**Walking exoskeleton with powered hips and knees, and two forearm crutches**

**Who needs it**
- Rehabilitation clinics, for people with spinal cord injury who have good arms. A therapist walks behind.

**Business**
- 50 sets a year.
- Making cost €25,000 a set at most; €15,000 of tooling for the whole product.
- We have a small machine shop and assembly room. Regional suppliers cast, mould, print, weld, cut sheet, sew, bend tube, wind springs, lay up composites and assemble electronics.

**Wearer**
- Up to 100 kg. Hips 300 to 420 mm wide, hip to knee 390 to 460, knee to ankle 370 to 450, shoe heels up to 80 wide.
- Settings can be read off and repeated.
- Put on while seated in a wheelchair, back against the backrest. It stands out 75 mm at most beyond each hip.

**Movement and loads**
- Hip from 20° back to 90° forward; knee from straight to 95°.
- Each: 110 N m peak, 40 N m lasting, 180°/s.
- Ankle: wearer and machine on the ball of one foot, 144 N m.
- Crutch grips 880 to 1,050 mm above the floor. The wearer starts each step without letting go of a crutch.

**Power and mass**
- 48 V; 1.5 hours at a mean 120 W.
- 19.3 kg with both crutches.

**Safety and care**
- One press by the therapist stops all drives, even if software hangs. The joints then hold the wearer, and a helper can free each by hand without tools.
- The therapist can get a firm hold from behind.
- IEC 80601-2-78.
- Indoors, wiped daily with disinfectant. No loose cables outside.
- A clinic technician gets a failed joint working within two hours, with hand tools.

## Design

**What has to be carried, and by what**

The wearer stands on his own feet, so the frame carries itself and turns his joints. Two loads size it. A hip or knee gives 110 N m. An ankle takes wearer and machine on the ball of one foot: about 1,200 N at 120 mm, or 144 N m. Both come at walking rhythm, so fatigue counts for more than yield.

**Keeping the back free**

A backpack is the simplest place for battery and controller, but this wearer sits against a backrest. Batteries on the thighs would have to be swung at each step. So a box 300 wide, 145 high and 75 deep sits in front of the belly. Only pads and straps with their buckles go round the back, and the straps open to let him in. The hip stops at 100° forward, before the thigh cuff reaches the box.

**A drive that fits beside a hip**

In line, the drive is too deep. The reducer ends 43 mm from the link's inner face. Add 14 for the motor with its windings, 13 for a brake, 7 for the inner cover and 2 for the outer one, and it is 79 mm against the 75 allowed. So the motor lies above the reducer and drives it by a toothed belt. At the hip the module is then 64 mm deep, covers included.

The belt also helps the ratio. A 70 mm frameless motor gives 1.1 N m peak. Through a 100 to 1 strain-wave reducer alone, at two thirds efficiency, that is 73 N m. With 30 and 45 teeth the total is 150 to 1, and 1.1 × 150 × 2/3 = 110 N m. The lasting 0.45 N m gives 45, which I rate at 40; the reducer is good for 47. At 4,500 rpm the joint turns at 30 rpm, or 180°/s. The belt pulls 1.1 N m / 14.3 mm = 77 N at peak.

A crossed roller bearing, 60 × 76 × 8, carries the link. Eight M5 on a 32 mm circle hold the flexspline by friction: 8 × 9 kN × 0.15 × 16 mm = 173 N m.

**Stopping without a processor**

Each motor shaft has a spring-applied brake of 0.8 N m, which is 120 N m at the joint. A knob on the housing's wall frees it by hand. A larger brake on the reducer's input wouldn't depend on the belt, but the module has no depth for it.

The stop button on the box has two contacts, and each feeds its own line. Either line cuts the motor supply, disables the bridges and closes the brakes, with no software in between.

**One leg for many wearers**

Fixed frames in several sizes would multiply the handed parts at 50 a year. Instead each thigh and shank is a bar, 36 × 12, in a sleeve. Two M5 screws lock it in holes 10 mm apart, and an engraved scale shows the setting. At the longest thigh, 54 mm of bar stays in the sleeve.

The links and sliders are 7075-T6. At 110 N m the thigh slider sees 110,000 / 1,890 mm³ = 58 MPa, even counting both rows of holes in one section. At a hole's edge the notch triples 40 MPa to 120, under the 160 or so that 7075-T6 endures. The shank slider, at the ankle's 144 N m, sees 144,000 / 2,340 = 62.

**The twist from hip to hip**

The hips push in opposite directions, and I estimate that 51 N m crosses the waist and reverses at each step. The width bars slide in a milled channel, and an open channel is soft in twist. A 3 mm back plate closes it into a tube of about 56 × 23 mm. The joint then carries 51,000 / (2 × 56 × 23) = 20 N/mm, or 400 N for each M4 at 20 mm pitch. That is why there are thirty screws.

**An ankle that gives, then stands**

A motor at the ankle would add mass where it costs most. Two springs hold the foot in swing, with about 5 N m at 10°. They can't carry stance: 144 N m at their 22.5 mm is 6,400 N. So a 10 mm pin, 30 mm below the axis, meets slot ends in two steel cheeks. It takes 144 / 0.030 = 4,800 N, or 31 MPa in double shear.

The foot plate is 92 × 8 at the stirrup, and 144,000 / 981 mm³ = 147 MPa at each stride. 6061 wouldn't endure that, so it is 7075-T6. Its toe is bent at R80, ten thicknesses, which strains the outside by 4.8%.

**Holding the body**

The hip pushes the thigh at a cuff 207 mm below its axis: 110 / 0.207 = 531 N. A strap alone would let the cuff swing, so a 5 mm band of 6061-T6 reaches round inside it. A belly pad and a pelvic strap tied to both hip modules take the reaction. A round handle behind each hip gives the therapist a hold.

**A loom that bends but doesn't slide**

Two 48 V cores and a bus cable lie in grooves in the bars, under bonded strips. A loop outside the hip would be simple, but it would catch. Instead the loom crosses the hip's axis in a 4 mm gap between the module's cover and a saddle on the thigh. A horn above the knee stores the slack of the thigh's length.

**Crutches**

Aluminium tubes with snap buttons set the grip from 855 to 1,080 mm in 25 mm steps. The printed handle holds a small radio board with its own cell, so a button on the crutch can start a step.

**Fifty sets and €15,000 of tooling**

Injection moulds for the many covers, several of them handed, would spend the tooling money several times over. They are printed in PA12 and painted. Castings would need patterns for each hand too, so most of the metal is milled, turned or laser-cut. The housing is the same at all four joints, 200 a year. The soles are the exception: rubber with lugs has to be moulded.

**Building and mending it**

Each module is built and belted on the bench, screwed to its slider or side arm by four M6, then wired and covered. Each leg is built up from its width bar to its foot. The two bars then go into the cross-member, and the back plate closes it. The box, belly pad and back straps come last. To change a drive, the technician takes off the covers, unplugs the board and undoes the four M6 and the eight M5 of the link. At the hip, the cable saddle and the strap anchor come off too.

**Check against the brief**

The model doesn't have the steel stirrups, the thicker foot plates, the folding handles, the second stop button, the shorter back support, the shin arms' marks and the double belts asked for below, and its release waits for all of them.

- *Fit:* met, except that hips over 406 mm need a shorter back support. Hips 290 to 434 mm, thigh 380 to 470, shank 360 to 460, heels to 90. At the narrowest waist the two shin cuffs pass with only about 12 mm between them, to be checked under load.
- *Reading and repeating settings:* met, but for the shin shell, whose 4.5 mm of shift across the leg still needs marks. Thigh and shank have scales. The waist locks in 9 mm steps, and without a scale its width would have to be measured, so the width bars are engraved on their front with a line for each step, read at the box's collars.
- *Width beyond the hip:* missed. The module takes 64 mm as drawn, and 68 with two belts. But the back support's sides put 14 mm of foam between hip and module: 82 mm unsqueezed, and only 434 − 28 = 406 mm for the hips. They must end behind the hips. The waist's 9 mm steps can leave 4.5 mm of gap on each side, so 72.5 against 75, to be checked once the belts are drawn.
- *Putting it on seated:* missed with a wide backrest, and to be tested with others. The therapist's handles reach about 30 mm behind the back support, so a backrest wider than the gap between them would be in their way. They must fold away, with a lock that stands the therapist's pull; hinge and lock have to be worked out.
- *Range:* met. Hip 25° back to 100° forward, knee 0 to 110°.
- *Torque and speed:* 110 and 40 N m and 180°/s on ratings, but not shown. The peak rests on an assumed efficiency, the lasting torque on cooling under closed covers, and the speed on 48 V, which an emptying pack loses. All three have to be measured on a bench; if they fall short, the motor must grow. The reducer's peak rating is also 110, so nothing is in hand there.
- *Ankle, 144 N m:* missed for endurance. I estimate 163 MPa in the stirrup, about what 7075-T6 endures over millions of strides, which is thin. The stirrup must be of hardened and tempered 42CrMo4, nearly three times as heavy. The foot plate is hardly better off and needs 10 mm, with its toe bent at R100: 147 × (8/10)² = 94 MPa, before the notch of the stirrup's screw holes, which has to be worked out. Together they put 0.5 kg more on each foot, and how the knee holds its load with that has to be worked out first.
- *Supply:* met. 120 W × 1.5 h = 180 Wh from a 240 Wh, 48 V pack.
- *Mass:* missed. I estimate 22.1 kg against 19.3, the price of four metal drives and stiff links. By my estimate the steel stirrups will add 0.7 kg, the thicker foot plates 0.3 and the belts 0.1. Will the buyer take 23.2, plus the handles' hinges and the second button?
- *Crutches:* height met, 855 to 1,080 mm where the grip meets the tube and about 20 mm more at the middle of the hand. The step button is at the grip's end; whether every thumb reaches it is to be tested, and so is the printed handle's strength under a wearer of 100 kg.
- *Stop, hold and release:* missed. Stop button, brakes and knobs are there, to be tested, like the whole machine, to IEC 80601-2-78, but the button is on the box's right side, so the therapist has to reach round the wearer. A second button, in series with it, must sit beside a therapist's handle, and the width bar needs a wider groove for its lead, since the loom fills the present one. The brake acts through the belt, so a broken belt frees the joint. The belt is therefore changed at service. Two belts 6 mm wide must take its place, each able to hold the brake's 0.8 N m / 14.3 mm = 56 N alone: 64 − 9 + 6 + 1 + 6 = 68 mm at the hip. The shafts' bearings have to be worked out for both.
- *Therapist's hold:* two handles; the lock that lets them fold has to be tested under the therapist's pull.
- *Cables:* met, none loose outside. The loom's life, bent at each stride, has to be tested.
- *Wiping:* to be tested. Paint and anodising should stand it; foam, webbing and the blackened steel of the ankle's cheeks are the doubt, and so will be the steel stirrups.
- *Two-hour repair:* to be tested.
- *Cost:* not costed. The set has to be priced against €25,000 and the sole moulds against €15,000. The shared module, printed covers and lack of casting patterns serve it.

design.py (build123d, millimetres) builds the pieces and their assembly, and ends with product, the parts list, where each made piece names the folder of its shop programs. Its other words: bodies: what moves as one, the first standing still; joins: how the copies of a body hold; joints: a tree, each at 0 in the pose drawn; stops: copies that meet at the end of a range; couples: gears, screws, belts and cables; springs: their two ends; cables: drawn only; order: each copy with the way it comes from, and how far; show: about six seconds of the product at work; stands: false if it is held, hung or bolted down; beside: lies by the product; slings: cloth or cord fast to two bodies; carries: the load of its use; yearly: how many are made in a year; spec: the ratings, loads, sizes and flows of such a product; drives: what moves each axis; balances: it walks, flies, swims or balances; tolerances: datums, sizes and fits that matter, by piece. Part 1 of 5:

FILE: design.py
"""Walking exoskeleton with powered hips and knees, sprung ankles, a front battery box and two forearm crutches."""
import math
from functools import cache

from build123d import *


# Modules and links are built with X across, Y up and Z outward from the link's inner face; on the left leg +X is the rear.
LEFT, RIGHT = 1, -1
SIDES = {"left": LEFT, "right": RIGHT}

# ---- Skeleton
HIP_HALF_WIDTH = 188  # middle of the waist to the hip module's inner face
THIGH, HIP_SETBACK = 440, 9  # hip to knee, and how far the hip lies behind the knee's line
SHANK, ANKLE_SETBACK = 430, 40
ANKLE_HEIGHT, FOOT_INSET = 100, 79  # pin above the floor; middle of the foot inside the shank slider
# The hip's stop comes before the thigh cuff reaches the box.
HIP_RANGE, KNEE_RANGE, ANKLE_RANGE = (-25, 100), (0, 110), (-10, 10)
THIGH_TRAVEL, SHANK_TRAVEL, WAIST_TRAVEL = (-60, 30), (-70, 30), (-36, 36)  # 290 to 434 between the hips
HOLE_PITCH, WIDTH_PITCH = 10, 9
SLANT = math.tan(math.radians(18))  # of the covers' tops and the sleeves' ends

WAIST_LEAN = -8
HIP_ANGLE = {LEFT: 14.5, RIGHT: -2.5}
KNEE_ANGLE = {LEFT: 0, RIGHT: 1.5}
ANKLE_ANGLE = {LEFT: -6.5, RIGHT: 6.5}
CRUTCH_TIP = {LEFT: (-152, -800, 49), RIGHT: (-415, 900, 10)}
CRUTCH_LEAN = {LEFT: (-22.5, 5.4), RIGHT: (20.5, 8)}

# ---- Joint module, outside
MODULE_R, MODULE_LOW = 50, 156  # round end; height of the slanted top at its low side
COVER_TOP, COVER_WALL, COVER_EDGE = 50, 2, 4
OVAL_R, OVAL_LOW, OVAL_TOP = 29, 138, 57
INNER_APEX, INNER_SLOPE = 58, 0.56  # the inner cover's V clears the link at full flexion
HORN_X, HORN_Y, HORN_SEAM = (11, 54), (239, 223), (31, 118)
KNEE_PAD_AT, KNEE_PAD_D, KNEE_PAD_H, SEAM_W, SEAM_DEPTH = (0, 136), 44, 8, 1, 0.5
KNOB_AT, KNOB_D, KNOB_H, SPINDLE_D = (90, 17.5), 18, 7, 4  # the brake's hand release, on the +X wall

# ---- The loom crosses the hip between an apron on the cover and a saddle on the link
HIP_COVER_Z, APRON_NECK, APRON_GAP, SADDLE_FLOOR = -7, (-24, 34), 0.3, 1
BEND_ROOM_R, BEND_ROOM_WALL = 20, (-35, 115)  # the loom bends in this room round the axis; its wall stands where the saddle's channel never comes
APRON_WAY_X, APRON_WAY_ANGLE = 24, 55  # the loom enters that room opposite the middle of the hip's range
APRON_RIM, SADDLE_RIM = (47.5, (-72, 121), 4), (43, (-184, 10), 3)  # radius, angles and width: each rim props the apron where the other can't

# ---- Joint module, inside
HEAD_T, HEAD_R = 8, 48  # the link's head on the output
HOUSING_IN, HOUSING_OUT, HOUSING_END = 13, 41, 152
MOTOR_AT = (0, 93)
CROSS_ID, CROSS_OD, CROSS_W, CROSS_Z = 60, 76, 8, 12  # crossed roller bearing
CLAMP_OD, CLAMP_Z, CLAMP_PCD, SEAL_ID, SEAL_OD, SEAL_W = 96, 8.5, 84, 66, 72, 2.5
PILOT_D, PILOT_H, OUTPUT_PCD, DOWEL_D, DOWEL_L, RETAINER_PCD = 36, 3, 48, 4, 10, 54
SPLINE_OD, SPLINE_Z, SPLINE_W, CAP_PCD, CUP_ROOM = 85, 33, 7, 76, 69  # circular spline of size 25
FLEX_D, FLEX_Z, FLEX_BOSS, FLEX_BORE, FLEX_PCD = 63.5, 23, 42, 24, 32
WAVE_Z, WAVE_BORE, WAVE_FLAT = 31.5, 11, 4.5
CAP_Z, CAP_T, CAP_LIP, REGISTER_OD, REGISTER_GAP = 40, 3, 0.8, 92, 42
BALL_ID, BALL_OD, BALL_W = 8, 16, 5  # bearing 688
INPUT_BEARING_Z, MOTOR_BEARING_Z, UPPER_BEARING_Z = 21, 22.3, 37.1
STATOR_OD, STATOR_ID, STATOR_Z, STACK, WINDING, ROTOR_BORE = 70, 51, 29.5, 6, 4, 40
MOTOR_FLOOR, BRAKE_D, BRAKE_Z, BRAKE_T, BRAKE_PCD = 24.5, 56, 8.5, 13, 44
SHAFT_FLAT, SHAFT_TOP, MOTOR_SHAFT_END, MAGNET_D, MAGNET_T = 3.5, 54, 8.8, 5, 2.5  # the magnet is polarised across
BELT_PITCH, BELT_TEETH, BELT_W, BELT_Z, BELT_BACK, BELT_LAND = 3, 102, 9, 44.4, 0.8, 0.38
MOTOR_TEETH, INPUT_TEETH, REDUCER_RATIO = 30, 45, 100
IDLER_AT, IDLER_D, IDLER_BORE, IDLER_ARM_T, IDLER_THREAD = (12.2, 46.5), 22, 8, 3, 3.5
IDLER_TRAVEL, IDLER_ARM_X, IDLER_ARM_W, IDLER_LUG_X = (-4, 2), (-28.5, 32), 7.6, 16  # it tightens the belt toward -X
IDLER_SPRING_OD, IDLER_SPRING_WIRE, IDLER_SPRING_COILS, IDLER_SPRING_FREE, IDLER_SPRING_L = 6, 0.9, 9, 23, 16
STOP_R, STOP_ANGLE, STOP_D, STOP_L, STOP_Z, BUFFER_D, STOP_SLOT_Z, OVERRUN = 43, 135, 6, 16, 3.5, 4, 3, 0.7
ENCODER_ID, ENCODER_OD, ENCODER_Z, ENCODER_W, READER_W, READER_END = 62, 67, 21, 1.8, 14, 41.8
BOARD_Z, BOARD_T = 4.4, 1.6
POCKET_FLOOR, POCKET_STEP, CORNER_FLOOR = 16, 22, 28
RIM_POCKET_R, RIM_POCKET_W, RIM_POCKET_SPAN, RIM_POCKET_TOP = 44, 6.6, 27, 31  # between the clamp ring's screws; the span is in degrees
BAY_SIDE, BAY_HALF, BAY_Y = 39.5, 46.5, (101, 115)  # room beside the brake for its release, the board's tall parts and the leads' slack
CAM_X, CAM_D, SPINDLE_END, SPINDLE_FLAT, CLIP_GROOVE, CLIP_OD, CLIP_T = (31, 38), 7, 33, 1.5, 3.2, 7, 0.6
KNOB_RING_CORD, KNOB_RING_SEAT = 1.5, (6.4, 2)
TAIL_W, TAIL_START, TAIL_R, TAIL_HEAD_Z = 78, 118, 38.5, 34.5
TAIL_HOLES = [(-32, 131), (32, 131), (-12, 145), (12, 145)]
COVER_SCREWS, BOARD_SCREWS = [[(x, y) for x in (-43.5, 43.5)] for y in (96, 146)]
BOARD_POSTS = COVER_SCREWS + BOARD_SCREWS
COVER_POSTS = [(-40, 46.5), (40, 46.5)]
HOOD_POST = (42, 160)
IDLER_HOLES = [(x, IDLER_AT[1]) for x in (-22.5, -12)]
ANCHOR_HOLES = [(42, 35), (42, 63)]
PLUG_SLOT, LEAD_SLOT_R, LEAD_SLOT_ANGLE, READER_SLOT_Y = (7.6, 6.4), 30, 152, 43  # slots that pass the motor's and the reader's plugs: between centres, and width
MOTOR_PLUG, MOTOR_POLES, MOTOR_PLUG_L, PLUG_NOTCH = (-38.7, 131.5), 3.5, 22, (-31.5, 103, 124)  # the motor's plug lies in a notch of the board
HEAT_PLUG, BRAKE_PLUG, BUS_PLUG, READER_PLUG = [(x, 148) for x in (-21.3, -14.6, 5.5, 17.8)]  # along the board's top edge
LOOM_PLUG = (32, 150)
PLUG_L, PLUG_POLES = 8, 5  # how far a 48 V plug stands out of its header, and its poles' pitch
READER_GROOVE = [(0, READER_SLOT_Y), (0, 51, 6), (24, 68, 10), (30, 79)]

# ---- Links
LINK_T, NECK_T, LID_T, EDGE = 20, 12, 4, 1.5
BAR_W, BAR_T, BAR_EAR, EAR_RAMP, PLAY = 36, 12, 2, 3.5, 0.1  # the ears keep a slider in its sleeve
BAR_Z = LID_T + 2 * PLAY
CORNER = 3.2  # inside corners take a 6 mm cutter
POWER_D, BUS_D, GROOVE_W, GROOVE_DEPTH = 3.2, 2.4, 10, 5  # two sheathed cores of 2.5 mm2 and the bus cable lie side by side
LOOM_R, GROOVE_COVER, GROOVE_REBATE = 14, (135, 13, 1), 1.1  # the loom's tightest bend; a strip closes each groove that an adjustment lays open
THIGH_W, THIGH_STEP, THIGH_END, THIGH_LID = 60, -80, -209, -98  # along the sleeve's middle
THIGH_ROOT, ROOT_T = -62, 18.2  # the sleeve goes on above its step, to take the slider at its shortest
THIGH_MID = -THIGH_W / 2
THIGH_BAR_X = THIGH_MID + HIP_SETBACK
THIGH_BAR_TOP, THIGH_BAR_EARS = 315, 276  # one and a half widths stay in the sleeve at the longest setting
THIGH_LOCKS = [(THIGH_MID - 10, -196.5), (THIGH_MID + 10, -190)]
THIGH_LID_HOLES = [(THIGH_MID + x, y + x * SLANT) for x in (-25, 25) for y in (-107, -162, -201)]
CUFF_ROWS = (-133, -181)
CUFF_HOLES = [(THIGH_MID + x, y) for x in (-25, 25) for y in CUFF_ROWS]
SADDLE_WAY, SADDLE_SLOT_R, SADDLE_GRIP = [(0, 0), (0, -29, LOOM_R), (THIGH_MID, -45, LOOM_R), (THIGH_MID, -70)], 33, (-57, -54)
THIGH_GROOVE, SADDLE_HOLES = [(THIGH_MID, -63), (THIGH_MID, -70)], [(THIGH_MID + x, -80 + x * SLANT) for x in (-25, 25)]
SLIDER_GROOVE, SLIDER_COVER_AT = [(THIGH_BAR_X, THIGH_BAR_TOP + 10), (THIGH_BAR_X, 160, LOOM_R), (0, 160)], (THIGH_BAR_X, 226)
SHANK_FRONT, SHANK_W, SHANK_STEP, SHANK_END, SHANK_LID = -52, 56, -72, -305, -140
CRANK_TOP, CRANK_UNDER = -102, -166
SHANK_BAR_TOP, SHANK_BAR_EARS = 230, 205  # above the ankle
SHANK_LOCKS = [(ANKLE_SETBACK, -278), (ANKLE_SETBACK, -288)]
SHANK_LID_HOLES = [(ANKLE_SETBACK + x, y) for x in (-23.5, 23.5) for y in (-172, -235, -292)]

# ---- Ankle and foot
PIN_D, PIN_END_D, PIN_END_L, PIN_CROWN, BUSH_OD, BUSH_L, SHIM_T = 10, 8, 3, (0.06, 4), 12, 10, 0.5
ANKLE_STOP_R, ANKLE_STOP_D, ANKLE_STOP_L, BUFFER_L, TONGUE_RELIEF = 30, 10, 20, 4.6, 13
TONGUE_W, TONGUE_TOP, SHOULDER_W, SHOULDER_T = 25, 13, 57, 8
SPRING_X, SPRING_SEATS, SPRING_OD, SPRING_WIRE, SPRING_FREE, SPRING_COILS = 22.5, (-18, 26), 12, 2.3, 50, 12
PEG_DEPTH = 7  # the heads of M3 screws centre the springs
CHEEK_W, CHEEK_HEAD_W, CHEEK_T, CHEEK_TOP, CHEEK_END = 36, 46, 6, 45, -39
CHEEK_HOLES, CHEEK_DOWELS, CHEEK_DOWEL_D = [(-7, 36), (6, 22)], [(-16, 34), (16, 34)], 6
STIRRUP_KNEE, STIRRUP_T, STIRRUP_END, STIRRUP_END_T = -48, 16, -72, 10
STIRRUP_HOLES = [(x, z) for x in (-12, 12) for z in (-33, -64)]
SOLE_TOP, SOLE_RIM, SOLE_DRAFT, PLATE_T, HEEL, TOE = 22, 30, 3.5, 8, 104, -226
TOE_BREAK, TOE_RISE = -146, 16
PLATE_BEND_AT, PLATE_BEND_R = -140, 10 * PLATE_T  # where the toe's bend begins, and its inside radius
PLATE_POCKETS, PLATE_POCKET_DEPTH = [(-136, -94, 38), (46, 78, 28)], 4  # from, to and half width, under the ball and the heel
TOE_POCKET, TOE_POCKET_DEPTH = (-206, -165, -22, 38), 5
TAB_X, TAB_L, TAB_HALF, TAB_TOP, TAB_T, TAB_R, TAB_CORNER = -60, 54, 52, 55, 3, 3, 6
TAB_HOLES = [(TAB_X, y) for y in (-29, 29)]
HEEL_STOP_X, HEEL_STOP_R, HEEL_STOP_T, HEEL_STOP_Z, HEEL_WING = 34, 46, 4, (66, 90), 54  # the cup takes a shoe's heel 90 wide
HEEL_POST_W, HEEL_FOOT = 40, 8
HEEL_HOLES = [(88, y) for y in (-10, 10)]
INSTEP_LEAN, INSTEP_H = -18, 113

WEB_T, WEB_W, BELT_WEB_W, PAD_T, RIVET_HOLE = 2, 38, 50, 8, 4.1
BUCKLE_BAR, BUCKLE_SEWN, BUCKLE_NIP, LAP_GAP = 4, 11, 15, 0.4  # a buckle's bars, and how far the outer two lie from the middle one
RIVET_PITCH, RIVET_PLATE = 20, (34, 14, 2)
THIGH_CUFF_AT, THIGH_CUFF_TILT, THIGH_CUFF_R = (-4, -207, -93), 25, 80
SHIN_Y, SHIN_ARM_H, SHIN_ARM_X, SHIN_MID = -125, 24, (-88, -79), -67
SHELL_T, SHELL_HALF, SHELL_FRONT, SHELL_R, SHELL_END = 3, 62.5, -70.5, 46, 8  # the two cuffs, rivets and all, pass each other at the narrowest waist
CALF_BACK, CALF_Z, CALF_RIVET_Y, CALF_END, CALF_R = 112, 20, 16.5, 25, 40
BACK_LEAN, BACK_X, BACK_HALF, BACK_T = -10, 156, 172, 14
WAIST_STRAP_Z, PELVIC_STRAP_Z, WAIST_STRAP_HOLES = 215, 29, (-30, -8)
WAIST_LAP, STRAP_PLATE = 140, (40, 44, 2)
HIP_BUCKLE, HIP_TAIL = 26, (-88, -38)  # the buckle's place along the back support's corner; where the strap's tail hangs
ANCHOR_T, ANCHOR_BAR, ANCHOR_SLOT, ANCHOR_RIM = 5, 7, 6.4, 9

# ---- Waist: the box is built with X to the wearer's left, Y up and Z forward from the hip axis
ARM_Y, ARM_H, ARM_FRONT, ARM_SEAM, ARM_TOP, BEAM_TOP, BRACKET_TOP = 198, 56, -151, -72, 48, 30, 231
ARM_GAP, ARM_LEGS, ARM_FILLET = 0.8, [(-31, -19), (6, 35)], 4.2  # over the hip's cover; the legs pass through the cover's hole and its slot
LINING_Z, LINING_T = BACK_HALF + BACK_T / 2 + WEB_T - HIP_HALF_WIDTH, 2.5
HANDLE_AT, HANDLE_Z, HANDLE_DROP, HANDLE_L, HANDLE_D = (57, 197), 30.5, 21, 108, 22
HANDLE_BORE, HANDLE_FLOOR, HANDLE_THREAD, WIDTH_BAR_THREAD = 18, 12, 16, 17
WIDTH_BAR_H, WIDTH_BAR_T, WIDTH_BAR_IN, WIDTH_BAR_SEAT, WIDTH_BAR_EARS, WIDTH_BAR_NOTCH, WIDTH_LOCK = 44, 18, 38, 6, 54, 18, (134, 13)
BAR_COVER_X = 133
BOX_W, BOX_BOTTOM, BOX_SEAM, BOX_TOP, BOX_BACK, BOX_FRONT, BOX_WALL, BOX_R = 300, 118, 241, 263, 113, 188, 2.5, 8
BACK_PLATE_T, MEMBER_H, MEMBER_FRONT, MEMBER_POST = 3, 66, 140, 145
MEMBER_Z = BOX_BACK + BACK_PLATE_T
MEMBER_L = BOX_W - 2 * BOX_WALL - 1
BAR_POCKET_W = 20
BAR_POCKET_X = (WIDTH_BAR_IN + WIDTH_BAR_NOTCH + 14, MEMBER_L / 2 - WAIST_TRAVEL[1] - BAR_POCKET_W / 2)  # it stays inside the cross-member at the widest setting
MEMBER_HOLE_END, MEMBER_HOLE_PITCH, MEMBER_HOLE_ROWS = 140, 20, (-28, 28)  # a row of screws on each rail: the back plate closes the channel into a tube, which carries the waist's twist
MEMBER_HOLES = [(x, ARM_Y + y) for x in range(-MEMBER_HOLE_END, MEMBER_HOLE_END + 1, MEMBER_HOLE_PITCH) for y in MEMBER_HOLE_ROWS]
SHELL_HOLES = [(x, y) for x in (-141, 141) for y in (127, 157)]
BOX_BOARD, BOX_BOARD_X = (104, 58), 88
BOX_BOARD_HOLES = [(x, y) for x in (-47, 47) for y in (-24, 24)]
BATTERY_PLUG, STOP_PLUG, LINK_PLUG, MAIN_PLUG = (-24.6, -28), (30, -24), (-30, 24.5), (46, 9)  # on the boards
LEG_PLUGS, LEG_BUS_PLUGS = {LEFT: 11.5, RIGHT: -3.5}, {LEFT: (-15, 24.5), RIGHT: (-1, 24.5)}
BATTERY, BATTERY_Y, BATTERY_Z = (289, 90, 25), 164, 160  # 13 cells 21700 in a row, with their protection board and case
PACK_SOCKET = (-12, 6, 236, 252, 150)  # on the pack's back, level with the box's rim, its mouth toward -X: its X and Y from and to, and its back face
CHARGE_SOCKET_AT, LID_LAP, LID_LIP = (90, 136), 4, 1.15
FRONT_SEAM_X, SIDE_PANEL = 140, (159, 236, 177)
COLLAR_T, COLLAR_H, COLLAR_FRONT, COLLAR_SINK = 15, 72, 156, 8
COLLAR_HOLES = [(ARM_Y + y, 148) for y in (-20, 2)]
LATCH_Y, LATCH_Z, LATCH = 252, 150, (22, 11)
STOP_BUTTON_AT, POWER_BUTTON_AT = (140, 164), (142, 130.5)  # on the right wall

# ---- Crutches: Z along the tube from the tip, the grip toward -X
CRUTCH_L, TOP_TUBE, UPPER_TUBE, LOWER_TUBE = 1005, (22, 1.4), (22, 1.2), (19, 1.5)
TIP_H, TIP_FLOOR, COLLAR_Z, LOWER_TOP, CRUTCH_PIN_Z = 65, 28, 300, 480, 425
TUBE_JOINT, JOINT_PIN_Z, TUBE_SPIGOT = 805, 762, (745, 845)  # the top tube plugs into the upper one, under a second button
SOCKET_D, SOCKET_L, SOCKET_TOP, TUBE_TOP, GUSSET_W = 30, 90, 18, 8, 18  # the tube runs up past the grip's root
GRIP_RISE, GRIP_L, GRIP_BORE, STRUT_LEAN, CUFF_R, CUFF_T = 14.5, 135, 24, 14, 42, 4
GRIP_BOARD, GRIP_BOARD_AT, SPIGOT_L = (72, 26), 86.8, 12
CHARGE_D, CHARGE_L, CHARGE_AT, CHARGE_WAY = 8, 4, 30, 6  # the charging contact and its lead's way

# ---- Screws: pitch, clearance hole, cap head diameter, key
THREADS = {3: (0.5, 3.4, 5.5, 2.5), 4: (0.7, 4.5, 7, 3), 5: (0.8, 5.5, 8.5, 4), 6: (1, 6.6, 10, 5), 8: (1.25, 9, 13, 6)}
BUTTON_HEADS = {3: (5.7, 1.65), 4: (7.6, 2.2), 5: (9.5, 2.75), 6: (10.5, 3.3)}
CUT, LEAD_IN = Mode.SUBTRACT, 0.4
AXIS = [(0, 0)]


# ================================================================ Features
def polar(r, angle, centre=(0, 0)):
    return centre[0] + r * math.cos(math.radians(angle)), centre[1] + r * math.sin(math.radians(angle))


def centred(width):
    return -width / 2, width / 2


def circle_of(pcd, count, start=0, centre=(0, 0)):
    return [polar(pcd / 2, start + k * 360 / count, centre) for k in range(count)]


def above(points, z):
    """Places on a face that looks up."""
    return [Pos(x, y, z) for x, y in points]


def below(points, z):
    """Places on a face that looks down."""
    return [Pos(x, y, z) * Rot(180, 0, 0) for x, y in points]


def handed(points, hand):
    return [(hand * x, y) for x, y in points]


def round_corners(sketch, corners):
    for x, y, r in corners:
        fillet(sketch.vertices().sort_by_distance((x, y, 0))[0], r)


def outline(*corners):
    """A polygon; a corner's third number is its radius."""
    with BuildSketch() as sketch:
        Polygon(*[c[:2] for c in corners], align=None)
        round_corners(sketch, [c for c in corners if len(c) > 2 and c[2]])
    return sketch.sketch


def oblong(x0, x1, y0, y1, r=0):
    return outline((x0, y0, r), (x1, y0, r), (x1, y1, r), (x0, y1, r))


def slanted(mid, width, low, high, r=0):
    """A strip between two slanted lines, which pass through low and high at its middle."""
    half, rise = width / 2, width / 2 * SLANT
    return outline((mid - half, low - rise, r), (mid + half, low + rise, r), (mid + half, high + rise, r), (mid - half, high - rise, r))


def groove(corners, width):
    """A round-ended groove along a path with rounded corners."""
    edges = [Edge.make_line(run[1], run[2]) if run[0] == "line" else Edge.make_three_point_arc(*[arc_point(run, f) for f in (0, 0.5, 1)]) for run in runs_of(corners)]
    with BuildSketch() as sketch:
        SlotArc(Wire(edges), width)
    return sketch.sketch


def arc_band(r, angles, width, centre=(0, 0)):
    """A round-ended band on a circle, between two angles."""
    first, last = angles
    with BuildSketch() as sketch:
        SlotArc(Edge.make_three_point_arc(*[polar(r, a, centre) for a in (first, (first + last) / 2, last)]), width)
    return sketch.sketch


def layer(sketch, start, end, mode=Mode.ADD, plane=Plane.XY):
    """Extrudes a sketch between two heights above a plane."""
    extrude(plane.offset(start) * sketch, end - start, dir=plane.z_dir, mode=mode)


def rounds(points, d, start, end, mode=Mode.ADD):
    with Locations(*above(points, (start + end) / 2)):
        Cylinder(d / 2, end - start, mode=mode)


def broken(profile):
    """A profile of (radius, z) whose corners with a third number are chamfered by it."""
    points = []
    for k, corner in enumerate(profile):
        here = Vector(corner[:2])
        neighbours = (profile[k - 1], profile[(k + 1) % len(profile)])
        points += [tuple(here + (Vector(p[:2]) - here).normalized() * corner[2])[:2] for p in neighbours] if len(corner) > 2 else [corner]
    return points


def turned(profile):
    with BuildPart() as body:
        with BuildSketch(Plane.XZ):
            Polygon(*broken(profile), align=None)
        revolve(axis=Axis.Z)
    return body.part


def sink(places, profile):
    tool = turned(profile)
    with Locations(*places):
        add(tool, mode=CUT)


def bore(places, *steps, lead=0):
    """Steps of (diameter, depth) from the face inward, with a lead-in chamfer."""
    profile, depth = [(0, 0), (steps[0][0] / 2 + lead, 0)], lead
    for d, floor in steps:
        profile += [(d / 2, -depth)] * bool(depth) + [(d / 2, -floor)]
        depth = floor
    sink(places, profile + [(0, -depth)])


def blind(places, d, depth, core, lead=0):
    """A tapped or reamed hole whose drill goes on to its point."""
    deep = depth + max(1.6 * (d - core), 0.8)
    sink(places, [(0, 0), (d / 2 + lead, 0)] + [(d / 2, -lead)] * bool(lead) + [(d / 2, -depth), (core / 2, -depth), (core / 2, -deep), (0, -deep - 0.18 * core)])


def tapped(places, d, depth):
    blind(places, d, depth, d - THREADS[d][0])


def reamed(places, d, depth):
    blind(places, d, depth, round(d - 0.2, 1), 0.3)


def clearance(places, d, depth):
    bore(places, (THREADS[d][1], depth))


def countersunk(places, d, depth):
    bore(places, (THREADS[d][1], depth), lead=1.12 * d - THREADS[d][1] / 2)


def top_edges(part, plane_z=None):
    faces = part.faces().filter_by(Plane.XY)
    return (faces.sort_by(Axis.Z)[-1] if plane_z is None else faces.filter_by_position(Axis.Z, plane_z - 0.01, plane_z + 0.01)[0]).outer_wire().edges()


def for_hand(hand, about=Plane.YZ):
    if hand < 0:
        mirror(about=about, mode=Mode.REPLACE)


# ---- Straps and pads: a strip that stands along Z on a path of straights and arcs
def runs_of(corners):
    """("line", start, end) and ("arc", centre, start, degrees) along a path whose inner corners are (x, y, radius)."""
    points, runs = [Vector(c[:2]) for c in corners], []
    start = points[0]
    for before, corner, after, (*_, r) in zip(points, points[1:], points[2:], corners[1:]):
        come, go = (corner - before).normalized(), (after - corner).normalized()
        turn = math.atan2(come.cross(go).Z, come.dot(go))
        reach = r * math.tan(abs(turn) / 2)
        entry = corner - come * reach
        runs += [("line", start, entry), ("arc", entry + Vector(-come.Y, come.X) * math.copysign(r, turn), entry, math.degrees(turn))]
        start = corner + go * reach
    return runs + [("line", start, points[-1])]


def arc_point(run, share):
    _, centre, start, degrees = run
    return centre + (start - centre).rotate(Axis.Z, degrees * share)


def shifted(corners, by):
    """The path that lies this far to the left of another."""
    points = [Vector(c[:2]) for c in corners]
    normals = [Vector(a.Y - b.Y, b.X - a.X).normalized() for a, b in zip(points, points[1:])]
    inner = [(*tuple(p + (m + n) * (by / (1 + m.dot(n))))[:2], c[2] - math.copysign(1, m.cross(n).Z) * by) for p, m, n, c in zip(points[1:], normals, normals[1:], corners[1:])]
    return [tuple(points[0] + normals[0] * by)[:2], *inner, tuple(points[-1] + normals[-1] * by)[:2]]


def onward(runs, *legs):
    """The runs, carried on by legs of (degrees to the left, radius, the straight after it)."""
    for degrees, r, length in legs:
        _, start, end = runs[-1]
        go = (end - start).normalized()
        arc = ("arc", end + Vector(-go.Y, go.X) * math.copysign(r, degrees), end, degrees)
        runs = [*runs, arc, ("line", arc_point(arc, 1), arc_point(arc, 1) + go.rotate(Axis.Z, degrees) * length)]
    return runs


def backward(runs):
    return [("line", run[2], run[1]) if run[0] == "line" else ("arc", run[1], arc_point(run, 1), -run[3]) for run in runs[::-1]]


def eye(side, r, lap, slope=25, ease=6):
    """The legs by which a strap turns round a bar, to the left (1) or right (-1), and comes back to lie on itself."""
    rise, run = math.sin(math.radians(slope)), math.cos(math.radians(slope))
    return (side * (180 + slope), r, (r * (1 + run) - ease * (1 - run) - WEB_T - LAP_GAP) / rise), (-side * slope, ease, lap)


def eye_reach(r):
    """From the bar to where the strap lies on itself."""
    return -onward(runs_of([(-1, 0), (0, 0)]), *eye(1, r, 1))[-1][1].X


def blend(a, b, share):
    return a + (b - a) * share * share * (3 - 2 * share)


def strip(path, thickness, heights, r=0, holes=()):
    """path: corners or runs; heights: (low, high) for all straights, or one pair for each; r rounds the ends; holes: (straight, along, z, d)."""
    runs = path if path[0][0] == "line" else runs_of(path)
    return {"runs": runs, "t": thickness, "heights": heights if isinstance(heights, list) else [heights] * (len(runs) // 2 + 1), "r": r, "holes": holes}


def make_strip(spec):
    runs, t, heights, r = spec["runs"], spec["t"], spec["heights"], spec["r"]
    with BuildPart() as band:
        for k, run in enumerate(runs):
            low, high = heights[k // 2]
            if run[0] == "line":
                way = run[2] - run[1]
                face = Plane(run[1], x_dir=way.normalized(), z_dir=Vector(way.Y, -way.X).normalized())
                first, last = r * (k == 0), r * (k == len(runs) - 1)
                layer(outline((0, low, first), (way.length, low, last), (way.length, high, last), (0, high, first)), -t / 2, t / 2, plane=face)
                for straight, along, z, d in spec["holes"]:
                    if straight == k // 2:
                        bore([face.location * Pos(along, z, t / 2)], (d, t))
                continue
            sections, (next_low, next_high) = [], heights[k // 2 + 1]
            for share in [n / 8 for n in range(9)]:
                point = arc_point(run, share)
                across = (point - run[1]).normalized()
                plane = Plane(point, x_dir=across, z_dir=Vector(across.Y, -across.X))
                sections.append(plane * oblong(-t / 2, t / 2, blend(low, next_low, share), blend(high, next_high, share)).face())
            if (low, high) == (next_low, next_high):
                revolve(sections[0], Axis(run[1], (0, 0, math.copysign(1, run[3]))), abs(run[3]))
            else:
                loft(sections)
    return band.part


# ================================================================ Standard parts
def key_socket(size, z, depth):
    with BuildSketch() as socket:
        RegularPolygon(size / 2, 6, major_radius=False)
    layer(socket.sketch, z - depth, z, CUT)


@cache
def make_cap_screw(d, length):  # ISO 4762
    head, key = THREADS[d][2:]
    with BuildPart() as screw:
        add(turned([(0, -length), (d / 2, -length, d / 10), (d / 2, 0), (head / 2, 0), (head / 2, d, d / 10), (0, d)]))
        key_socket(key, d, 0.55 * d)
    return screw.part


@cache
def make_sunk_screw(d, length):  # ISO 10642
    with BuildPart() as screw:
        add(turned([(0, -length), (d / 2, -length, d / 10), (d / 2, -0.62 * d), (1.12 * d, 0), (0, 0)]))
        key_socket(THREADS[d][3] * 0.8, 0, 0.44 * d)
    return screw.part


@cache
def make_button_screw(d, length):  # ISO 7380
    head, high = BUTTON_HEADS[d]
    with BuildPart() as screw:
        add(turned([(0, -length), (d / 2, -length, d / 10), (d / 2, 0), (head / 2, 0), (head / 2, 0.15 * high), (0.43 * head, 0.55 * high), (0.26 * head, high), (0, high)]))
        key_socket(THREADS[d][3] * 0.78, high, 0.7 * high)
    return screw.part


@cache
def make_tapping_screw(d, length):
    with BuildPart() as screw:
        add(turned([(0, -length), (0.1 * d, -length), (d / 2, 0.8 * d - length), (d / 2, 0), (0.95 * d, 0), (0.95 * d, 0.83 * d, 0.3 * d), (0, 0.83 * d)]))
        layer(oblong(-0.45 * d, 0.45 * d, -0.1 * d, 0.1 * d), 0.4 * d, d, CUT)
        layer(oblong(-0.1 * d, 0.1 * d, -0.45 * d, 0.45 * d), 0.4 * d, d, CUT)
    return screw.part


@cache
def make_set_screw(d, length):  # ISO 4026
    with BuildPart() as screw:
        add(turned([(0, -length), (d / 2, -length, d / 8), (d / 2, 0), (0, 0)]))
        key_socket(d / 2, 0, 2)
    return screw.part


@cache
def make_rivet(d, grip):
    head = [(d / 2, 0), (0.875 * d, 0), (0.74 * d, 0.24 * d), (0.44 * d, 0.48 * d), (0, 0.6 * d)]
    return turned([(r, -grip - z) for r, z in head[::-1]] + head)


@cache
def make_pin(d, length):  # ISO 2338
    return turned([(0, 0), (d / 2, 0, d / 10), (d / 2, length, d / 10), (0, length)])


@cache
def make_ring(bore_d, outside, width, start=0):
    return turned([(bore_d / 2, start), (outside / 2, start), (outside / 2, start + width), (bore_d / 2, start + width)])


def make_insert(d, length):
    return make_ring(d, d + 1, length, -length)


def make_e_clip():  # DIN 6799; it opens toward -X
    with BuildPart() as clip:
        add(make_ring(CLIP_GROOVE, CLIP_OD, CLIP_T))
        layer(outline((0, -1.35), (0, 1.35), (-1.2, 1.35), (-CLIP_OD / 2, 1.5), (-CLIP_OD / 2, -1.5), (-1.2, -1.35)), 0, CLIP_T, CUT)
    return clip.part


def make_o_ring(bore_d, cord):
    with BuildPart() as ring:
        Torus((bore_d + cord) / 2, cord / 2)
    return ring.part


# ================================================================ Joint module
CLAMP_HOLES = circle_of(CLAMP_PCD, 8, 22.5)
OUTPUT_HOLES = circle_of(OUTPUT_PCD, 8, 22.5)
OUTPUT_DOWEL = [(0, -OUTPUT_PCD / 2)]
RETAINER_HOLES = circle_of(RETAINER_PCD, 8)
SPLINE_HOLES = circle_of(CAP_PCD, 12, 15)
# The flange's pilot centres retainer and flexspline, and one dowel with play clocks them. Eight M5 of class 12.9, at 9 kN each and a friction of 0.15, hold 170 N m.
FLEX_DOWEL, *FLEX_HOLES = circle_of(FLEX_PCD, 9, 90)
FLEX_DOWEL_L, FLEX_DOWEL_HOLE = 12, DOWEL_D + 0.2
MOTOR_CAP_HOLES = circle_of(CAP_PCD, 4, 45)
BRAKE_HOLES = circle_of(BRAKE_PCD, 3, 90)
STOP_PIN_AT = polar(STOP_R, STOP_ANGLE)
CROSS_TOP, CAP_TOP, TAIL_TOP = CROSS_Z + CROSS_W, CAP_Z + CAP_T, HOUSING_IN + BAR_T
SHAFT_R, FIT = BALL_ID / 2, 0.01  # a pilot's play on the radius
TIGHT = 0.02  # a pin's hole is reamed so much under size, where the pin must stay in
ROTOR_Z, STATOR_SEAT = STATOR_Z - 0.5, STATOR_OD + 0.05  # the stator is bonded in
MAGNET_SEAT, MAGNET_SINK, CAP_HOLE = MAGNET_D + 0.05, 2, 13
FLANGE_RELIEF, FLANGE_RECESS = (13, 9), (22, 10)  # diameter and depth, under the input's bearing and in the output's pilot
LEAD_SLOT = [polar(side * PLUG_SLOT[0] / 2, LEAD_SLOT_ANGLE + 90, polar(LEAD_SLOT_R, LEAD_SLOT_ANGLE, MOTOR_AT)) for side in (-1, 1)]
RELEASE = Pos(0, *KNOB_AT) * Rot(0, 90, 0)  # the release's axis; heights along it are the module's X
IDLER_SEAT, IDLER_SPRING_Z = IDLER_LUG_X + IDLER_SPRING_L, HOUSING_OUT - CORNER


def at_motor(points):
    return [(x + MOTOR_AT[0], y + MOTOR_AT[1]) for x, y in points]


def module_top(x):
    return MODULE_LOW + (x + MODULE_R) * SLANT


def lozenge(r, low, rise, corner):
    """Round about the joint's axis, with straight sides and a top that rises toward +X."""
    with BuildSketch() as sketch:
        Circle(r)
        add(outline((-r, 0), (r, 0), (r, low + 2 * r * rise, corner), (-r, low, corner)))
    return sketch.sketch


def module_outline(inset=0):
    return lozenge(MODULE_R - inset, MODULE_LOW - 0.73 * inset, SLANT, 6.5 - inset)


def oval_outline(inset=0):
    return lozenge(OVAL_R - inset, OVAL_LOW - 0.73 * inset, SLANT, 6 - inset)


def inner_outline(inset=0, square_top=None):
    x, apex = MODULE_R - inset, INNER_APEX + 1.15 * inset
    tops = [square_top or module_top(side * x) - 1.05 * inset for side in (1, -1)]
    return outline((0, apex, 20 - inset), (x, apex + x * INNER_SLOPE, 8 - inset), (x, tops[0], 6.5 - inset), (-x, tops[1], 6.5 - inset), (-x, apex + x * INNER_SLOPE, 8 - inset))


def tail_outline(grow=0, top=HOUSING_END, r=4):
    """The foot by which a slider or a side arm lies in the module's tail."""
    half, start, radius = TAIL_W / 2 + grow, TAIL_START - grow, TAIL_R - grow
    with BuildSketch() as sketch:
        add(oblong(-half, half, start, top))
        with Locations(MOTOR_AT):
            Circle(radius, mode=CUT)
        inner = math.sqrt(radius ** 2 - (start - MOTOR_AT[1]) ** 2)
        round_corners(sketch, [(x, start, r) for x in (-half, -inner, inner, half)])
    return sketch.sketch


def brake_bay():
    """Round the brake; it is walled in on all sides."""
    (low, high), apex = BAY_Y, INNER_APEX + 4
    side = lambda s: [(s * BAY_SIDE, apex + BAY_SIDE * INNER_SLOPE, CORNER), (s * BAY_SIDE, low, 2), (s * BAY_HALF, low, CORNER), (s * BAY_HALF, high, CORNER)]
    with BuildSketch() as bay:
        add(outline((0, apex, 20), *side(1), *side(-1)[::-1]))
        with Locations(MOTOR_AT):
            Circle(BRAKE_D / 2 + 0.2)
    return bay.sketch


def tail_pocket():
    """Over the tail, where its screws' heads lie."""
    low, r = 120, SPLINE_OD / 2 + 2
    with BuildSketch() as pocket:
        add(oblong(-47, 47, low, HOUSING_END + 5, CORNER))
        with Locations(MOTOR_AT):
            Circle(r, mode=CUT)
        round_corners(pocket, [(side * math.sqrt(r ** 2 - (low - MOTOR_AT[1]) ** 2), low, CORNER) for side in (-1, 1)])
    return pocket.sketch

def make_housing():
    with BuildPart() as housing:
        layer(lozenge(MODULE_R, HOUSING_END, 0, 0), HOUSING_IN, HOUSING_OUT)
        rounds(BOARD_POSTS, 7, BOARD_Z + BOARD_T, HOUSING_IN)
        # the collar that centres the reducer cover, open where the idler arm lies
        rounds(AXIS, REGISTER_OD, HOUSING_OUT, CAP_TOP)
        layer(oblong(*centred(REGISTER_GAP), 0, MODULE_R), HOUSING_OUT, CAP_TOP, CUT)
        # reducer seat, and the seat of the output bearing under it
        bore(above(AXIS, CAP_TOP), (SPLINE_OD, CAP_TOP - SPLINE_Z), (CUP_ROOM, CAP_TOP - HOUSING_IN), lead=LEAD_IN)
        bore(below(AXIS, HOUSING_IN), (CROSS_OD, CROSS_TOP - HOUSING_IN), lead=LEAD_IN)
        # motor chamber, with the lower bearing in a boss on its floor and the brake beneath
        bore(above([MOTOR_AT], HOUSING_OUT), (SPLINE_OD, HOUSING_OUT - CAP_Z), (STATOR_SEAT, HOUSING_OUT - STATOR_Z), (STATOR_OD - 2.5, HOUSING_OUT - MOTOR_FLOOR), lead=0.3)
        boss_top = MOTOR_BEARING_Z + BALL_W
        rounds([MOTOR_AT], BALL_OD + 6, MOTOR_FLOOR, boss_top)
        bore(above([MOTOR_AT], boss_top), (BALL_OD, BALL_W), (BALL_OD - 2.5, 8), lead=LEAD_IN)
        layer(brake_bay(), HOUSING_IN, BRAKE_Z + BRAKE_T, CUT)
        layer(tail_outline(PLAY, HOUSING_END + 5, CORNER), HOUSING_IN, TAIL_TOP, CUT)
        waist = IDLER_AT[1]
        for side, start in ((-1, 26), (1, IDLER_SEAT + 3)):
            layer(outline(*[(side * x, waist + y, 4.2) for x, y in ((start, 23.5 - start), (47, -23.5), (47, 28.5), (start, start - 20))]), POCKET_STEP, HOUSING_OUT, CUT)
            layer(oblong(side * 35, side * 47, waist - 5.5, waist + 12, CORNER), POCKET_FLOOR, HOUSING_OUT, CUT)
            layer(oblong(side * 39.5, side * 47, 120, HOUSING_END - 3, CORNER), CORNER_FLOOR, HOUSING_OUT, CUT)
            layer(oblong(side * 38, side * 47, 71.5, 117, 4.2), MOTOR_FLOOR, HOUSING_OUT, CUT)
        layer(tail_pocket(), TAIL_HEAD_Z, HOUSING_OUT, CUT)
        for middle in range(-180, 1, 45):  # pockets in the round end, which the clamp ring covers
            layer(arc_band(RIM_POCKET_R, [middle + angle for angle in centred(RIM_POCKET_SPAN)], RIM_POCKET_W), HOUSING_IN, RIM_POCKET_TOP, CUT)
        # the idler's lug and spring lie in a channel, whose cross piece gives the spring a flat seat
        end = IDLER_SEAT - CORNER
        for way in ([(IDLER_AT[0] + IDLER_TRAVEL[0], waist), (end - 1, waist)], [(end, waist + y) for y in centred(IDLER_SPRING_OD)]):
            layer(groove(way, 2 * CORNER), IDLER_SPRING_Z - CORNER, HOUSING_OUT, CUT)
        # the output encoder's reader, and the ways of its plug and the motor's; the reader's adhesive closes its slot to the grease
        layer(oblong(-READER_W / 2 - PLAY, READER_W / 2 + PLAY, 28, READER_END, CORNER), ENCODER_Z, SPLINE_Z, CUT)
        layer(groove(READER_GROOVE, 4.2), HOUSING_IN, POCKET_FLOOR, CUT)
        layer(groove([(x, READER_SLOT_Y) for x in centred(PLUG_SLOT[0])], PLUG_SLOT[1]), HOUSING_IN, ENCODER_Z + 4, CUT)
        layer(groove(LEAD_SLOT, PLUG_SLOT[1]), BRAKE_Z + BRAKE_T, MOTOR_FLOOR, CUT)
        bore([RELEASE * Pos(0, 0, MODULE_R)], KNOB_RING_SEAT, (SPINDLE_D, MODULE_R - BAY_SIDE), lead=0.3)
        tapped(above(SPLINE_HOLES, SPLINE_Z), 3, 7.5)
        tapped(above(at_motor(MOTOR_CAP_HOLES), CAP_Z), 3, 8)
        tapped(above(IDLER_HOLES, HOUSING_OUT), 3, 7)
        tapped(below(CLAMP_HOLES, HOUSING_IN), 3, 7)
        tapped(below(BOARD_POSTS, BOARD_Z + BOARD_T), 3, 8)
        for hand in (LEFT, RIGHT):
            reamed(below(handed([STOP_PIN_AT], hand), HOUSING_IN), STOP_D - TIGHT, STOP_Z + STOP_L - HOUSING_IN)
            bore(below(handed(ANCHOR_HOLES, hand), HOUSING_IN), (5, POCKET_STEP - HOUSING_IN))
        clearance(above(at_motor(BRAKE_HOLES), MOTOR_FLOOR), 3, 4)
        countersunk(below(COVER_POSTS, HOUSING_IN), 3, POCKET_FLOOR - HOUSING_IN)
        clearance(above(TAIL_HOLES, TAIL_HEAD_Z), 6, TAIL_HEAD_Z - TAIL_TOP)
    return housing.part


FLANGE_END, FLANGE_TOP = HEAD_T - PILOT_H, INPUT_BEARING_Z + BALL_W
FLANGE_PROFILE = [(0, FLANGE_END + FLANGE_RECESS[1]), (FLANGE_RECESS[0] / 2, FLANGE_END + FLANGE_RECESS[1]), (FLANGE_RECESS[0] / 2, FLANGE_END),
                  (PILOT_D / 2 - FIT, FLANGE_END, 0.5), (PILOT_D / 2 - FIT, HEAD_T), (SEAL_ID / 2, HEAD_T, 0.5), (SEAL_ID / 2, CROSS_Z),
                  (CROSS_ID / 2, CROSS_Z), (CROSS_ID / 2, CROSS_TOP, 0.5), (FLEX_BORE / 2 - FIT, CROSS_TOP), (FLEX_BORE / 2 - FIT, FLANGE_TOP, 0.5),
                  (BALL_OD / 2, FLANGE_TOP, LEAD_IN), (BALL_OD / 2, INPUT_BEARING_Z), (FLANGE_RELIEF[0] / 2, INPUT_BEARING_Z), (FLANGE_RELIEF[0] / 2, FLANGE_TOP - FLANGE_RELIEF[1]), (0, FLANGE_TOP - FLANGE_RELIEF[1])]


def make_output_flange():
    """Its seat is faced to the measured bearing ring, 0.03 short, so that the retainer presses on both."""
    with BuildPart() as flange:
        add(turned(FLANGE_PROFILE))
        bore(below(OUTPUT_HOLES, HEAD_T), (5, CROSS_TOP - HEAD_T))
        reamed(below(OUTPUT_DOWEL, HEAD_T), DOWEL_D, DOWEL_L / 2)
        tapped(above(RETAINER_HOLES, CROSS_TOP), 3, 4.3)
        tapped(above(FLEX_HOLES, CROSS_TOP), 5, 9.3)
        reamed(above([FLEX_DOWEL], CROSS_TOP), DOWEL_D - TIGHT, CROSS_TOP - FLANGE_TOP + FLEX_DOWEL_L)
    return flange.part


RETAINER_TOP = FLEX_Z - 0.4
RETAINER_PROFILE = [(FLEX_BORE / 2, CROSS_TOP, LEAD_IN), (SEAL_ID / 2, CROSS_TOP), (SEAL_ID / 2, ENCODER_Z), (ENCODER_ID / 2 - 0.02, ENCODER_Z),
                    (ENCODER_ID / 2 - 0.02, RETAINER_TOP, 0.3), (FLEX_BOSS / 2, RETAINER_TOP), (FLEX_BOSS / 2, FLEX_Z), (FLEX_BORE / 2, FLEX_Z)]


def make_retainer():
    """Clamps the output bearing's inner ring, and carries the encoder ring and the flexspline."""
    with BuildPart() as retainer:
        add(turned(RETAINER_PROFILE))
        clearance(above(FLEX_HOLES, FLEX_Z), 5, FLEX_Z - CROSS_TOP)
        rounds([FLEX_DOWEL], FLEX_DOWEL_HOLE, CROSS_TOP, FLEX_Z, CUT)
        countersunk(above(RETAINER_HOLES, RETAINER_TOP), 3, RETAINER_TOP - CROSS_TOP)
    return retainer.part


CLAMP_PROFILE = [(SEAL_OD / 2, CLAMP_Z, 0.3), (CLAMP_OD / 2, CLAMP_Z, 0.3), (CLAMP_OD / 2, HOUSING_IN), (CLAMP_OD / 2 - 1.5, HOUSING_IN), (CLAMP_OD / 2 - 1.5, HOUSING_IN - 0.3),
                 (CROSS_OD / 2 + 0.05, HOUSING_IN - 0.3, 0.3), (CROSS_OD / 2 + 0.05, CROSS_Z), (SEAL_OD / 2 - 1, CROSS_Z), (SEAL_OD / 2 - 1, CLAMP_Z + SEAL_W), (SEAL_OD / 2, CLAMP_Z + SEAL_W)]


def make_clamp_ring():
    """Its rim stands on the housing and its toe on the bearing, so the screws between them take up the ring's tolerance. It also props the stop pin."""
    with BuildPart() as ring:
        add(turned(CLAMP_PROFILE))
        countersunk(below(CLAMP_HOLES, CLAMP_Z), 3, HOUSING_IN - CLAMP_Z)
        bore(below([STOP_PIN_AT], CLAMP_Z), (STOP_D + 0.1, HOUSING_IN - CLAMP_Z))
    return ring.part


O_RING_ID, O_RING_CORD, O_RING_ROOM = 82.4, 1, 0.8


def cap_profile(sealed):
    rim, lip = SPLINE_OD / 2 - FIT, CAP_TOP - CAP_LIP
    edge = [(O_RING_ID / 2, CAP_Z), (O_RING_ID / 2, CAP_Z + O_RING_ROOM), (rim, CAP_Z + O_RING_ROOM)] if sealed else [(rim, CAP_Z, 0.3)]
    return [(BALL_OD / 2, UPPER_BEARING_Z, LEAD_IN), (BALL_OD / 2 + 4, UPPER_BEARING_Z, 0.5), (BALL_OD / 2 + 4, CAP_Z), *edge, (rim, CAP_TOP, 0.3), (CAP_HOLE / 2, CAP_TOP), (CAP_HOLE / 2, lip), (BALL_OD / 2, lip)]


def make_reducer_cover():
    with BuildPart() as cover:
        add(turned(cap_profile(True)))
        countersunk(above(SPLINE_HOLES, CAP_TOP), 3, CAP_T)
    return cover.part


def make_motor_cap():
    with BuildPart() as cap:
        add(turned(cap_profile(False)))
        countersunk(above(MOTOR_CAP_HOLES, CAP_TOP), 3, CAP_T)
        bore(above(circle_of(48, 8, 22.5), CAP_TOP), (11, CAP_T))  # cooling holes
    return cap.part


WAVE_TOP = UPPER_BEARING_Z - 0.6
INPUT_PROFILE = [(0, INPUT_BEARING_Z), (SHAFT_R, INPUT_BEARING_Z, LEAD_IN), (SHAFT_R, FLANGE_TOP), (5, FLANGE_TOP), (5, WAVE_Z - 2), (7, WAVE_Z - 2), (7, WAVE_Z), (WAVE_BORE / 2 - 0.015, WAVE_Z),
                 (WAVE_BORE / 2 - 0.015, WAVE_TOP - 0.5), (5, WAVE_TOP), (5, UPPER_BEARING_Z), (SHAFT_R, UPPER_BEARING_Z), (SHAFT_R, SHAFT_TOP, LEAD_IN), (0, SHAFT_TOP)]
PULLEY_Z, PULLEY_RIM = BELT_Z - 0.1, 0.6  # each pulley stands on the end of its flat
INPUT_FLATS = [(SHAFT_FLAT, PULLEY_Z, SHAFT_TOP), (WAVE_FLAT, WAVE_Z, UPPER_BEARING_Z)]
HUB_Z, HUB_HOLES, HUB_HOLE_D = (ROTOR_Z - 1, ROTOR_Z + 4), circle_of(26, 6), 9  # the holes lighten the rotor's hub
MOTOR_PROFILE = [(0, MOTOR_SHAFT_END + MAGNET_SINK), (MAGNET_SEAT / 2, MOTOR_SHAFT_END + MAGNET_SINK), (MAGNET_SEAT / 2, MOTOR_SHAFT_END), (SHAFT_R, MOTOR_SHAFT_END, LEAD_IN), (SHAFT_R, MOTOR_BEARING_Z + BALL_W),
                 (5, MOTOR_BEARING_Z + BALL_W), (5, HUB_Z[0]), (ROTOR_BORE / 2 + 1, HUB_Z[0]), (ROTOR_BORE / 2 + 1, ROTOR_Z), (ROTOR_BORE / 2 - 0.015, ROTOR_Z), (ROTOR_BORE / 2 - 0.015, HUB_Z[1], LEAD_IN),
                 (5, HUB_Z[1]), (5, UPPER_BEARING_Z), (SHAFT_R, UPPER_BEARING_Z), (SHAFT_R, SHAFT_TOP, LEAD_IN), (0, SHAFT_TOP)]
MOTOR_FLATS = [(SHAFT_FLAT, PULLEY_Z - PULLEY_RIM, SHAFT_TOP), (SHAFT_FLAT, MOTOR_SHAFT_END, BRAKE_Z + BRAKE_T - 1)]


def make_shaft(profile, flats):
    with BuildPart() as shaft:
        add(turned(profile))
        for across, start, end in flats:
            layer(oblong(across, 8, -8, 8), start, end, CUT)
    return shaft.part


def make_input_shaft():
    return make_shaft(INPUT_PROFILE, INPUT_FLATS)


def make_motor_shaft():
    with BuildPart() as shaft:
        add(make_shaft(MOTOR_PROFILE, MOTOR_FLATS))
        rounds(HUB_HOLES, HUB_HOLE_D, *HUB_Z, CUT)
    return shaft.part


KNOB_Z, CLIP_Z = MODULE_R + 0.2, BAY_SIDE - 0.1 - CLIP_T
KNOB_PROFILE = [(0, SPINDLE_END), (SPINDLE_D / 2 - 0.025, SPINDLE_END, LEAD_IN), (SPINDLE_D / 2 - 0.025, KNOB_Z), (KNOB_D / 2, KNOB_Z, 0.5), (KNOB_D / 2, KNOB_Z + KNOB_H, 1), (0, KNOB_Z + KNOB_H)]
KNOB_GROOVE, KNOB_FLATS = (CLIP_GROOVE, CLIP_Z - 0.05, CLIP_Z + CLIP_T), [(SPINDLE_FLAT, SPINDLE_END, CAM_X[1] + 0.1)]


def make_release_knob():
    """Knurled; its spindle runs through an O-ring in the housing's wall, and turns the brake's cam."""
    d, start, end = KNOB_GROOVE
    with BuildPart() as knob:
        add(make_shaft(KNOB_PROFILE, KNOB_FLATS))
        add(make_ring(d, CLIP_OD, end - start, start), mode=CUT)
    return knob.part


def make_idler_arm():
    """Slides between the two caps. With its screws loose, the spring behind its lug sets the belt to about 50 N; they then lock it."""
    x, under = IDLER_AT[0], 0.5 - 2 * CORNER
    slot = [(IDLER_HOLES[0][0] - IDLER_TRAVEL[1], 0), (IDLER_HOLES[1][0] - IDLER_TRAVEL[0], 0)]
    with BuildPart() as arm:
        layer(oblong(*IDLER_ARM_X, *centred(IDLER_ARM_W), 3), 0, IDLER_ARM_T)
        layer(outline((x - 3, -3, 2.9), (IDLER_LUG_X, -3), (IDLER_LUG_X, 3), (x - 3, 3, 2.9)), under, 0)
        layer(groove(slot, THREADS[3][1]), 0, IDLER_ARM_T, CUT)
        rounds([(x, 0)], 4, under, IDLER_ARM_T, CUT)
    return arm.part


def make_idler_spring():
    return make_ring(IDLER_SPRING_OD - 2 * IDLER_SPRING_WIRE, IDLER_SPRING_OD, IDLER_SPRING_L)


# ---- Bought parts of the module, in place
def d_bore(d, flat, start, end):
    with BuildSketch() as hole:
        Circle(d / 2)
        add(oblong(flat, d, -d, d), mode=CUT)
    layer(hole.sketch, start, end, CUT)


def make_circular_spline():
    with BuildPart() as spline:
        add(turned([(FLEX_D / 2 + 0.1, SPLINE_Z), (SPLINE_OD / 2 - FIT, SPLINE_Z, LEAD_IN), (SPLINE_OD / 2 - FIT, SPLINE_Z + SPLINE_W), (FLEX_D / 2 + 0.1, SPLINE_Z + SPLINE_W)]))
        clearance(above(SPLINE_HOLES, SPLINE_Z + SPLINE_W), 3, SPLINE_W)
    return spline.part


def make_flexspline():
    r, rim = FLEX_D / 2, SPLINE_Z + SPLINE_W - 0.5
    with BuildPart() as cup:
        add(turned([(FLEX_BORE / 2, FLEX_Z), (FLEX_BOSS / 2, FLEX_Z), (FLEX_BOSS / 2, FLEX_Z + 0.5), (r - 0.4, FLEX_Z + 0.5, 1), (r - 0.4, SPLINE_Z), (r, SPLINE_Z), (r, rim),
                    (r - 1, rim), (r - 1, FLEX_Z + 1.1, 0.7), (FLEX_BOSS / 2, FLEX_Z + 1.1), (FLEX_BOSS / 2, FLANGE_TOP), (FLEX_BORE / 2, FLANGE_TOP)]))
        clearance(above(FLEX_HOLES, FLANGE_TOP), 5, FLANGE_TOP - FLEX_Z)
        rounds([FLEX_DOWEL], FLEX_DOWEL_HOLE, FLEX_Z, FLANGE_TOP, CUT)
    return cup.part


def make_wave_generator():
    r, rim = FLEX_D / 2 - 1.05, SPLINE_Z + SPLINE_W - 0.7
    with BuildPart() as wave:
        add(turned([(0, WAVE_Z), (9, WAVE_Z), (9, SPLINE_Z), (r, SPLINE_Z, LEAD_IN), (r, rim), (r - 2, rim), (r - 2, rim - 1), (r - 6, rim - 1), (r - 6, rim), (r - 10, rim), (r - 10, WAVE_TOP), (0, WAVE_TOP)]))
        d_bore(WAVE_BORE, WAVE_FLAT + 0.03, WAVE_Z, WAVE_TOP)
    return wave.part


def make_stator():
    outer, inner = STATOR_OD / 2, STATOR_ID / 2
    low, high = STATOR_Z - WINDING, STATOR_Z + STACK + WINDING
    with BuildPart() as stator:
        add(turned([(inner, STATOR_Z), (inner + 1.3, STATOR_Z), (inner + 1.3, low, 1), (outer - 2, low, 1), (outer - 2, STATOR_Z), (outer, STATOR_Z),
                    (outer, STATOR_Z + STACK), (outer - 2, STATOR_Z + STACK), (outer - 2, high, 1), (inner + 1.3, high, 1), (inner + 1.3, STATOR_Z + STACK), (inner, STATOR_Z + STACK)]))
        with Locations((0, 0, high)), PolarLocations((outer + inner) / 2, 18, 10):
            Box(12, 1, 2 * WINDING - 1, mode=CUT)  # between the coils
    return stator.part


def make_rotor():
    with BuildPart() as rotor:
        add(make_ring(ROTOR_BORE, STATOR_ID - 1.2, STACK + 1, ROTOR_Z))
        with Locations((0, 0, STATOR_Z + STACK / 2)), PolarLocations(STATOR_ID / 2, 20):
            Box(5, 0.5, 2 * STACK, mode=CUT)  # between the magnets
    return rotor.part


def make_brake_body():
    """Coil, armature and flange of a slim brake; its friction disc lies between the last two. A lug on its side carries the release cam."""
    r, top = BRAKE_D / 2, BRAKE_Z + BRAKE_T
    with BuildPart() as brake:
        add(turned([(8, BRAKE_Z), (r, BRAKE_Z, 0.5), (r, top - 5.5), (r - 1, top - 5.5), (r - 1, top - 5.2), (r, top - 5.2), (r, top, 0.3), (8, top), (8, top - 1.5), (19, top - 1.5), (19, top - 3.7), (8, top - 3.7)]))
        layer(oblong(r - 4, CAM_X[0], *[KNOB_AT[0] - MOTOR_AT[1] + y for y in centred(10)], 1), 2 * KNOB_AT[1] - top, top)
        bore([Pos(0, -MOTOR_AT[1]) * RELEASE * Pos(0, 0, CAM_X[0])], (5.05, 6))
        bore(above(BRAKE_HOLES, top), (3, 7))
    return brake.part


def make_brake_cam():
    start, end = CAM_X
    with BuildPart() as cam:
        add(turned([(0, start - 5.9), (2.5, start - 5.9), (2.5, start), (CAM_D / 2, start), (CAM_D / 2, end), (0, end)]))
        d_bore(SPINDLE_D + 0.1, SPINDLE_FLAT + 0.05, SPINDLE_END - 0.5, end)
    return cam.part


def make_brake_disc():
    top = BRAKE_Z + BRAKE_T
    with BuildPart() as disc:
        add(turned([(0, top - 8), (7, top - 8), (7, top - 3.6), (18.5, top - 3.6), (18.5, top - 1.6), (7, top - 1.6), (7, top - 1), (0, top - 1)]))
        d_bore(BALL_ID + 0.04, SHAFT_FLAT + 0.02, BRAKE_Z, top)
    return disc.part


def make_encoder_reader():
    with BuildPart() as reader:
        layer(oblong(-READER_W / 2, READER_W / 2, 28, READER_END - PLAY, CORNER), ENCODER_Z, ENCODER_Z + 6)
        rounds(AXIS, ENCODER_OD + 0.8, ENCODER_Z, ENCODER_Z + 6, CUT)
    return reader.part


def pitch_radius(teeth):
    return teeth * BELT_PITCH / (2 * math.pi)
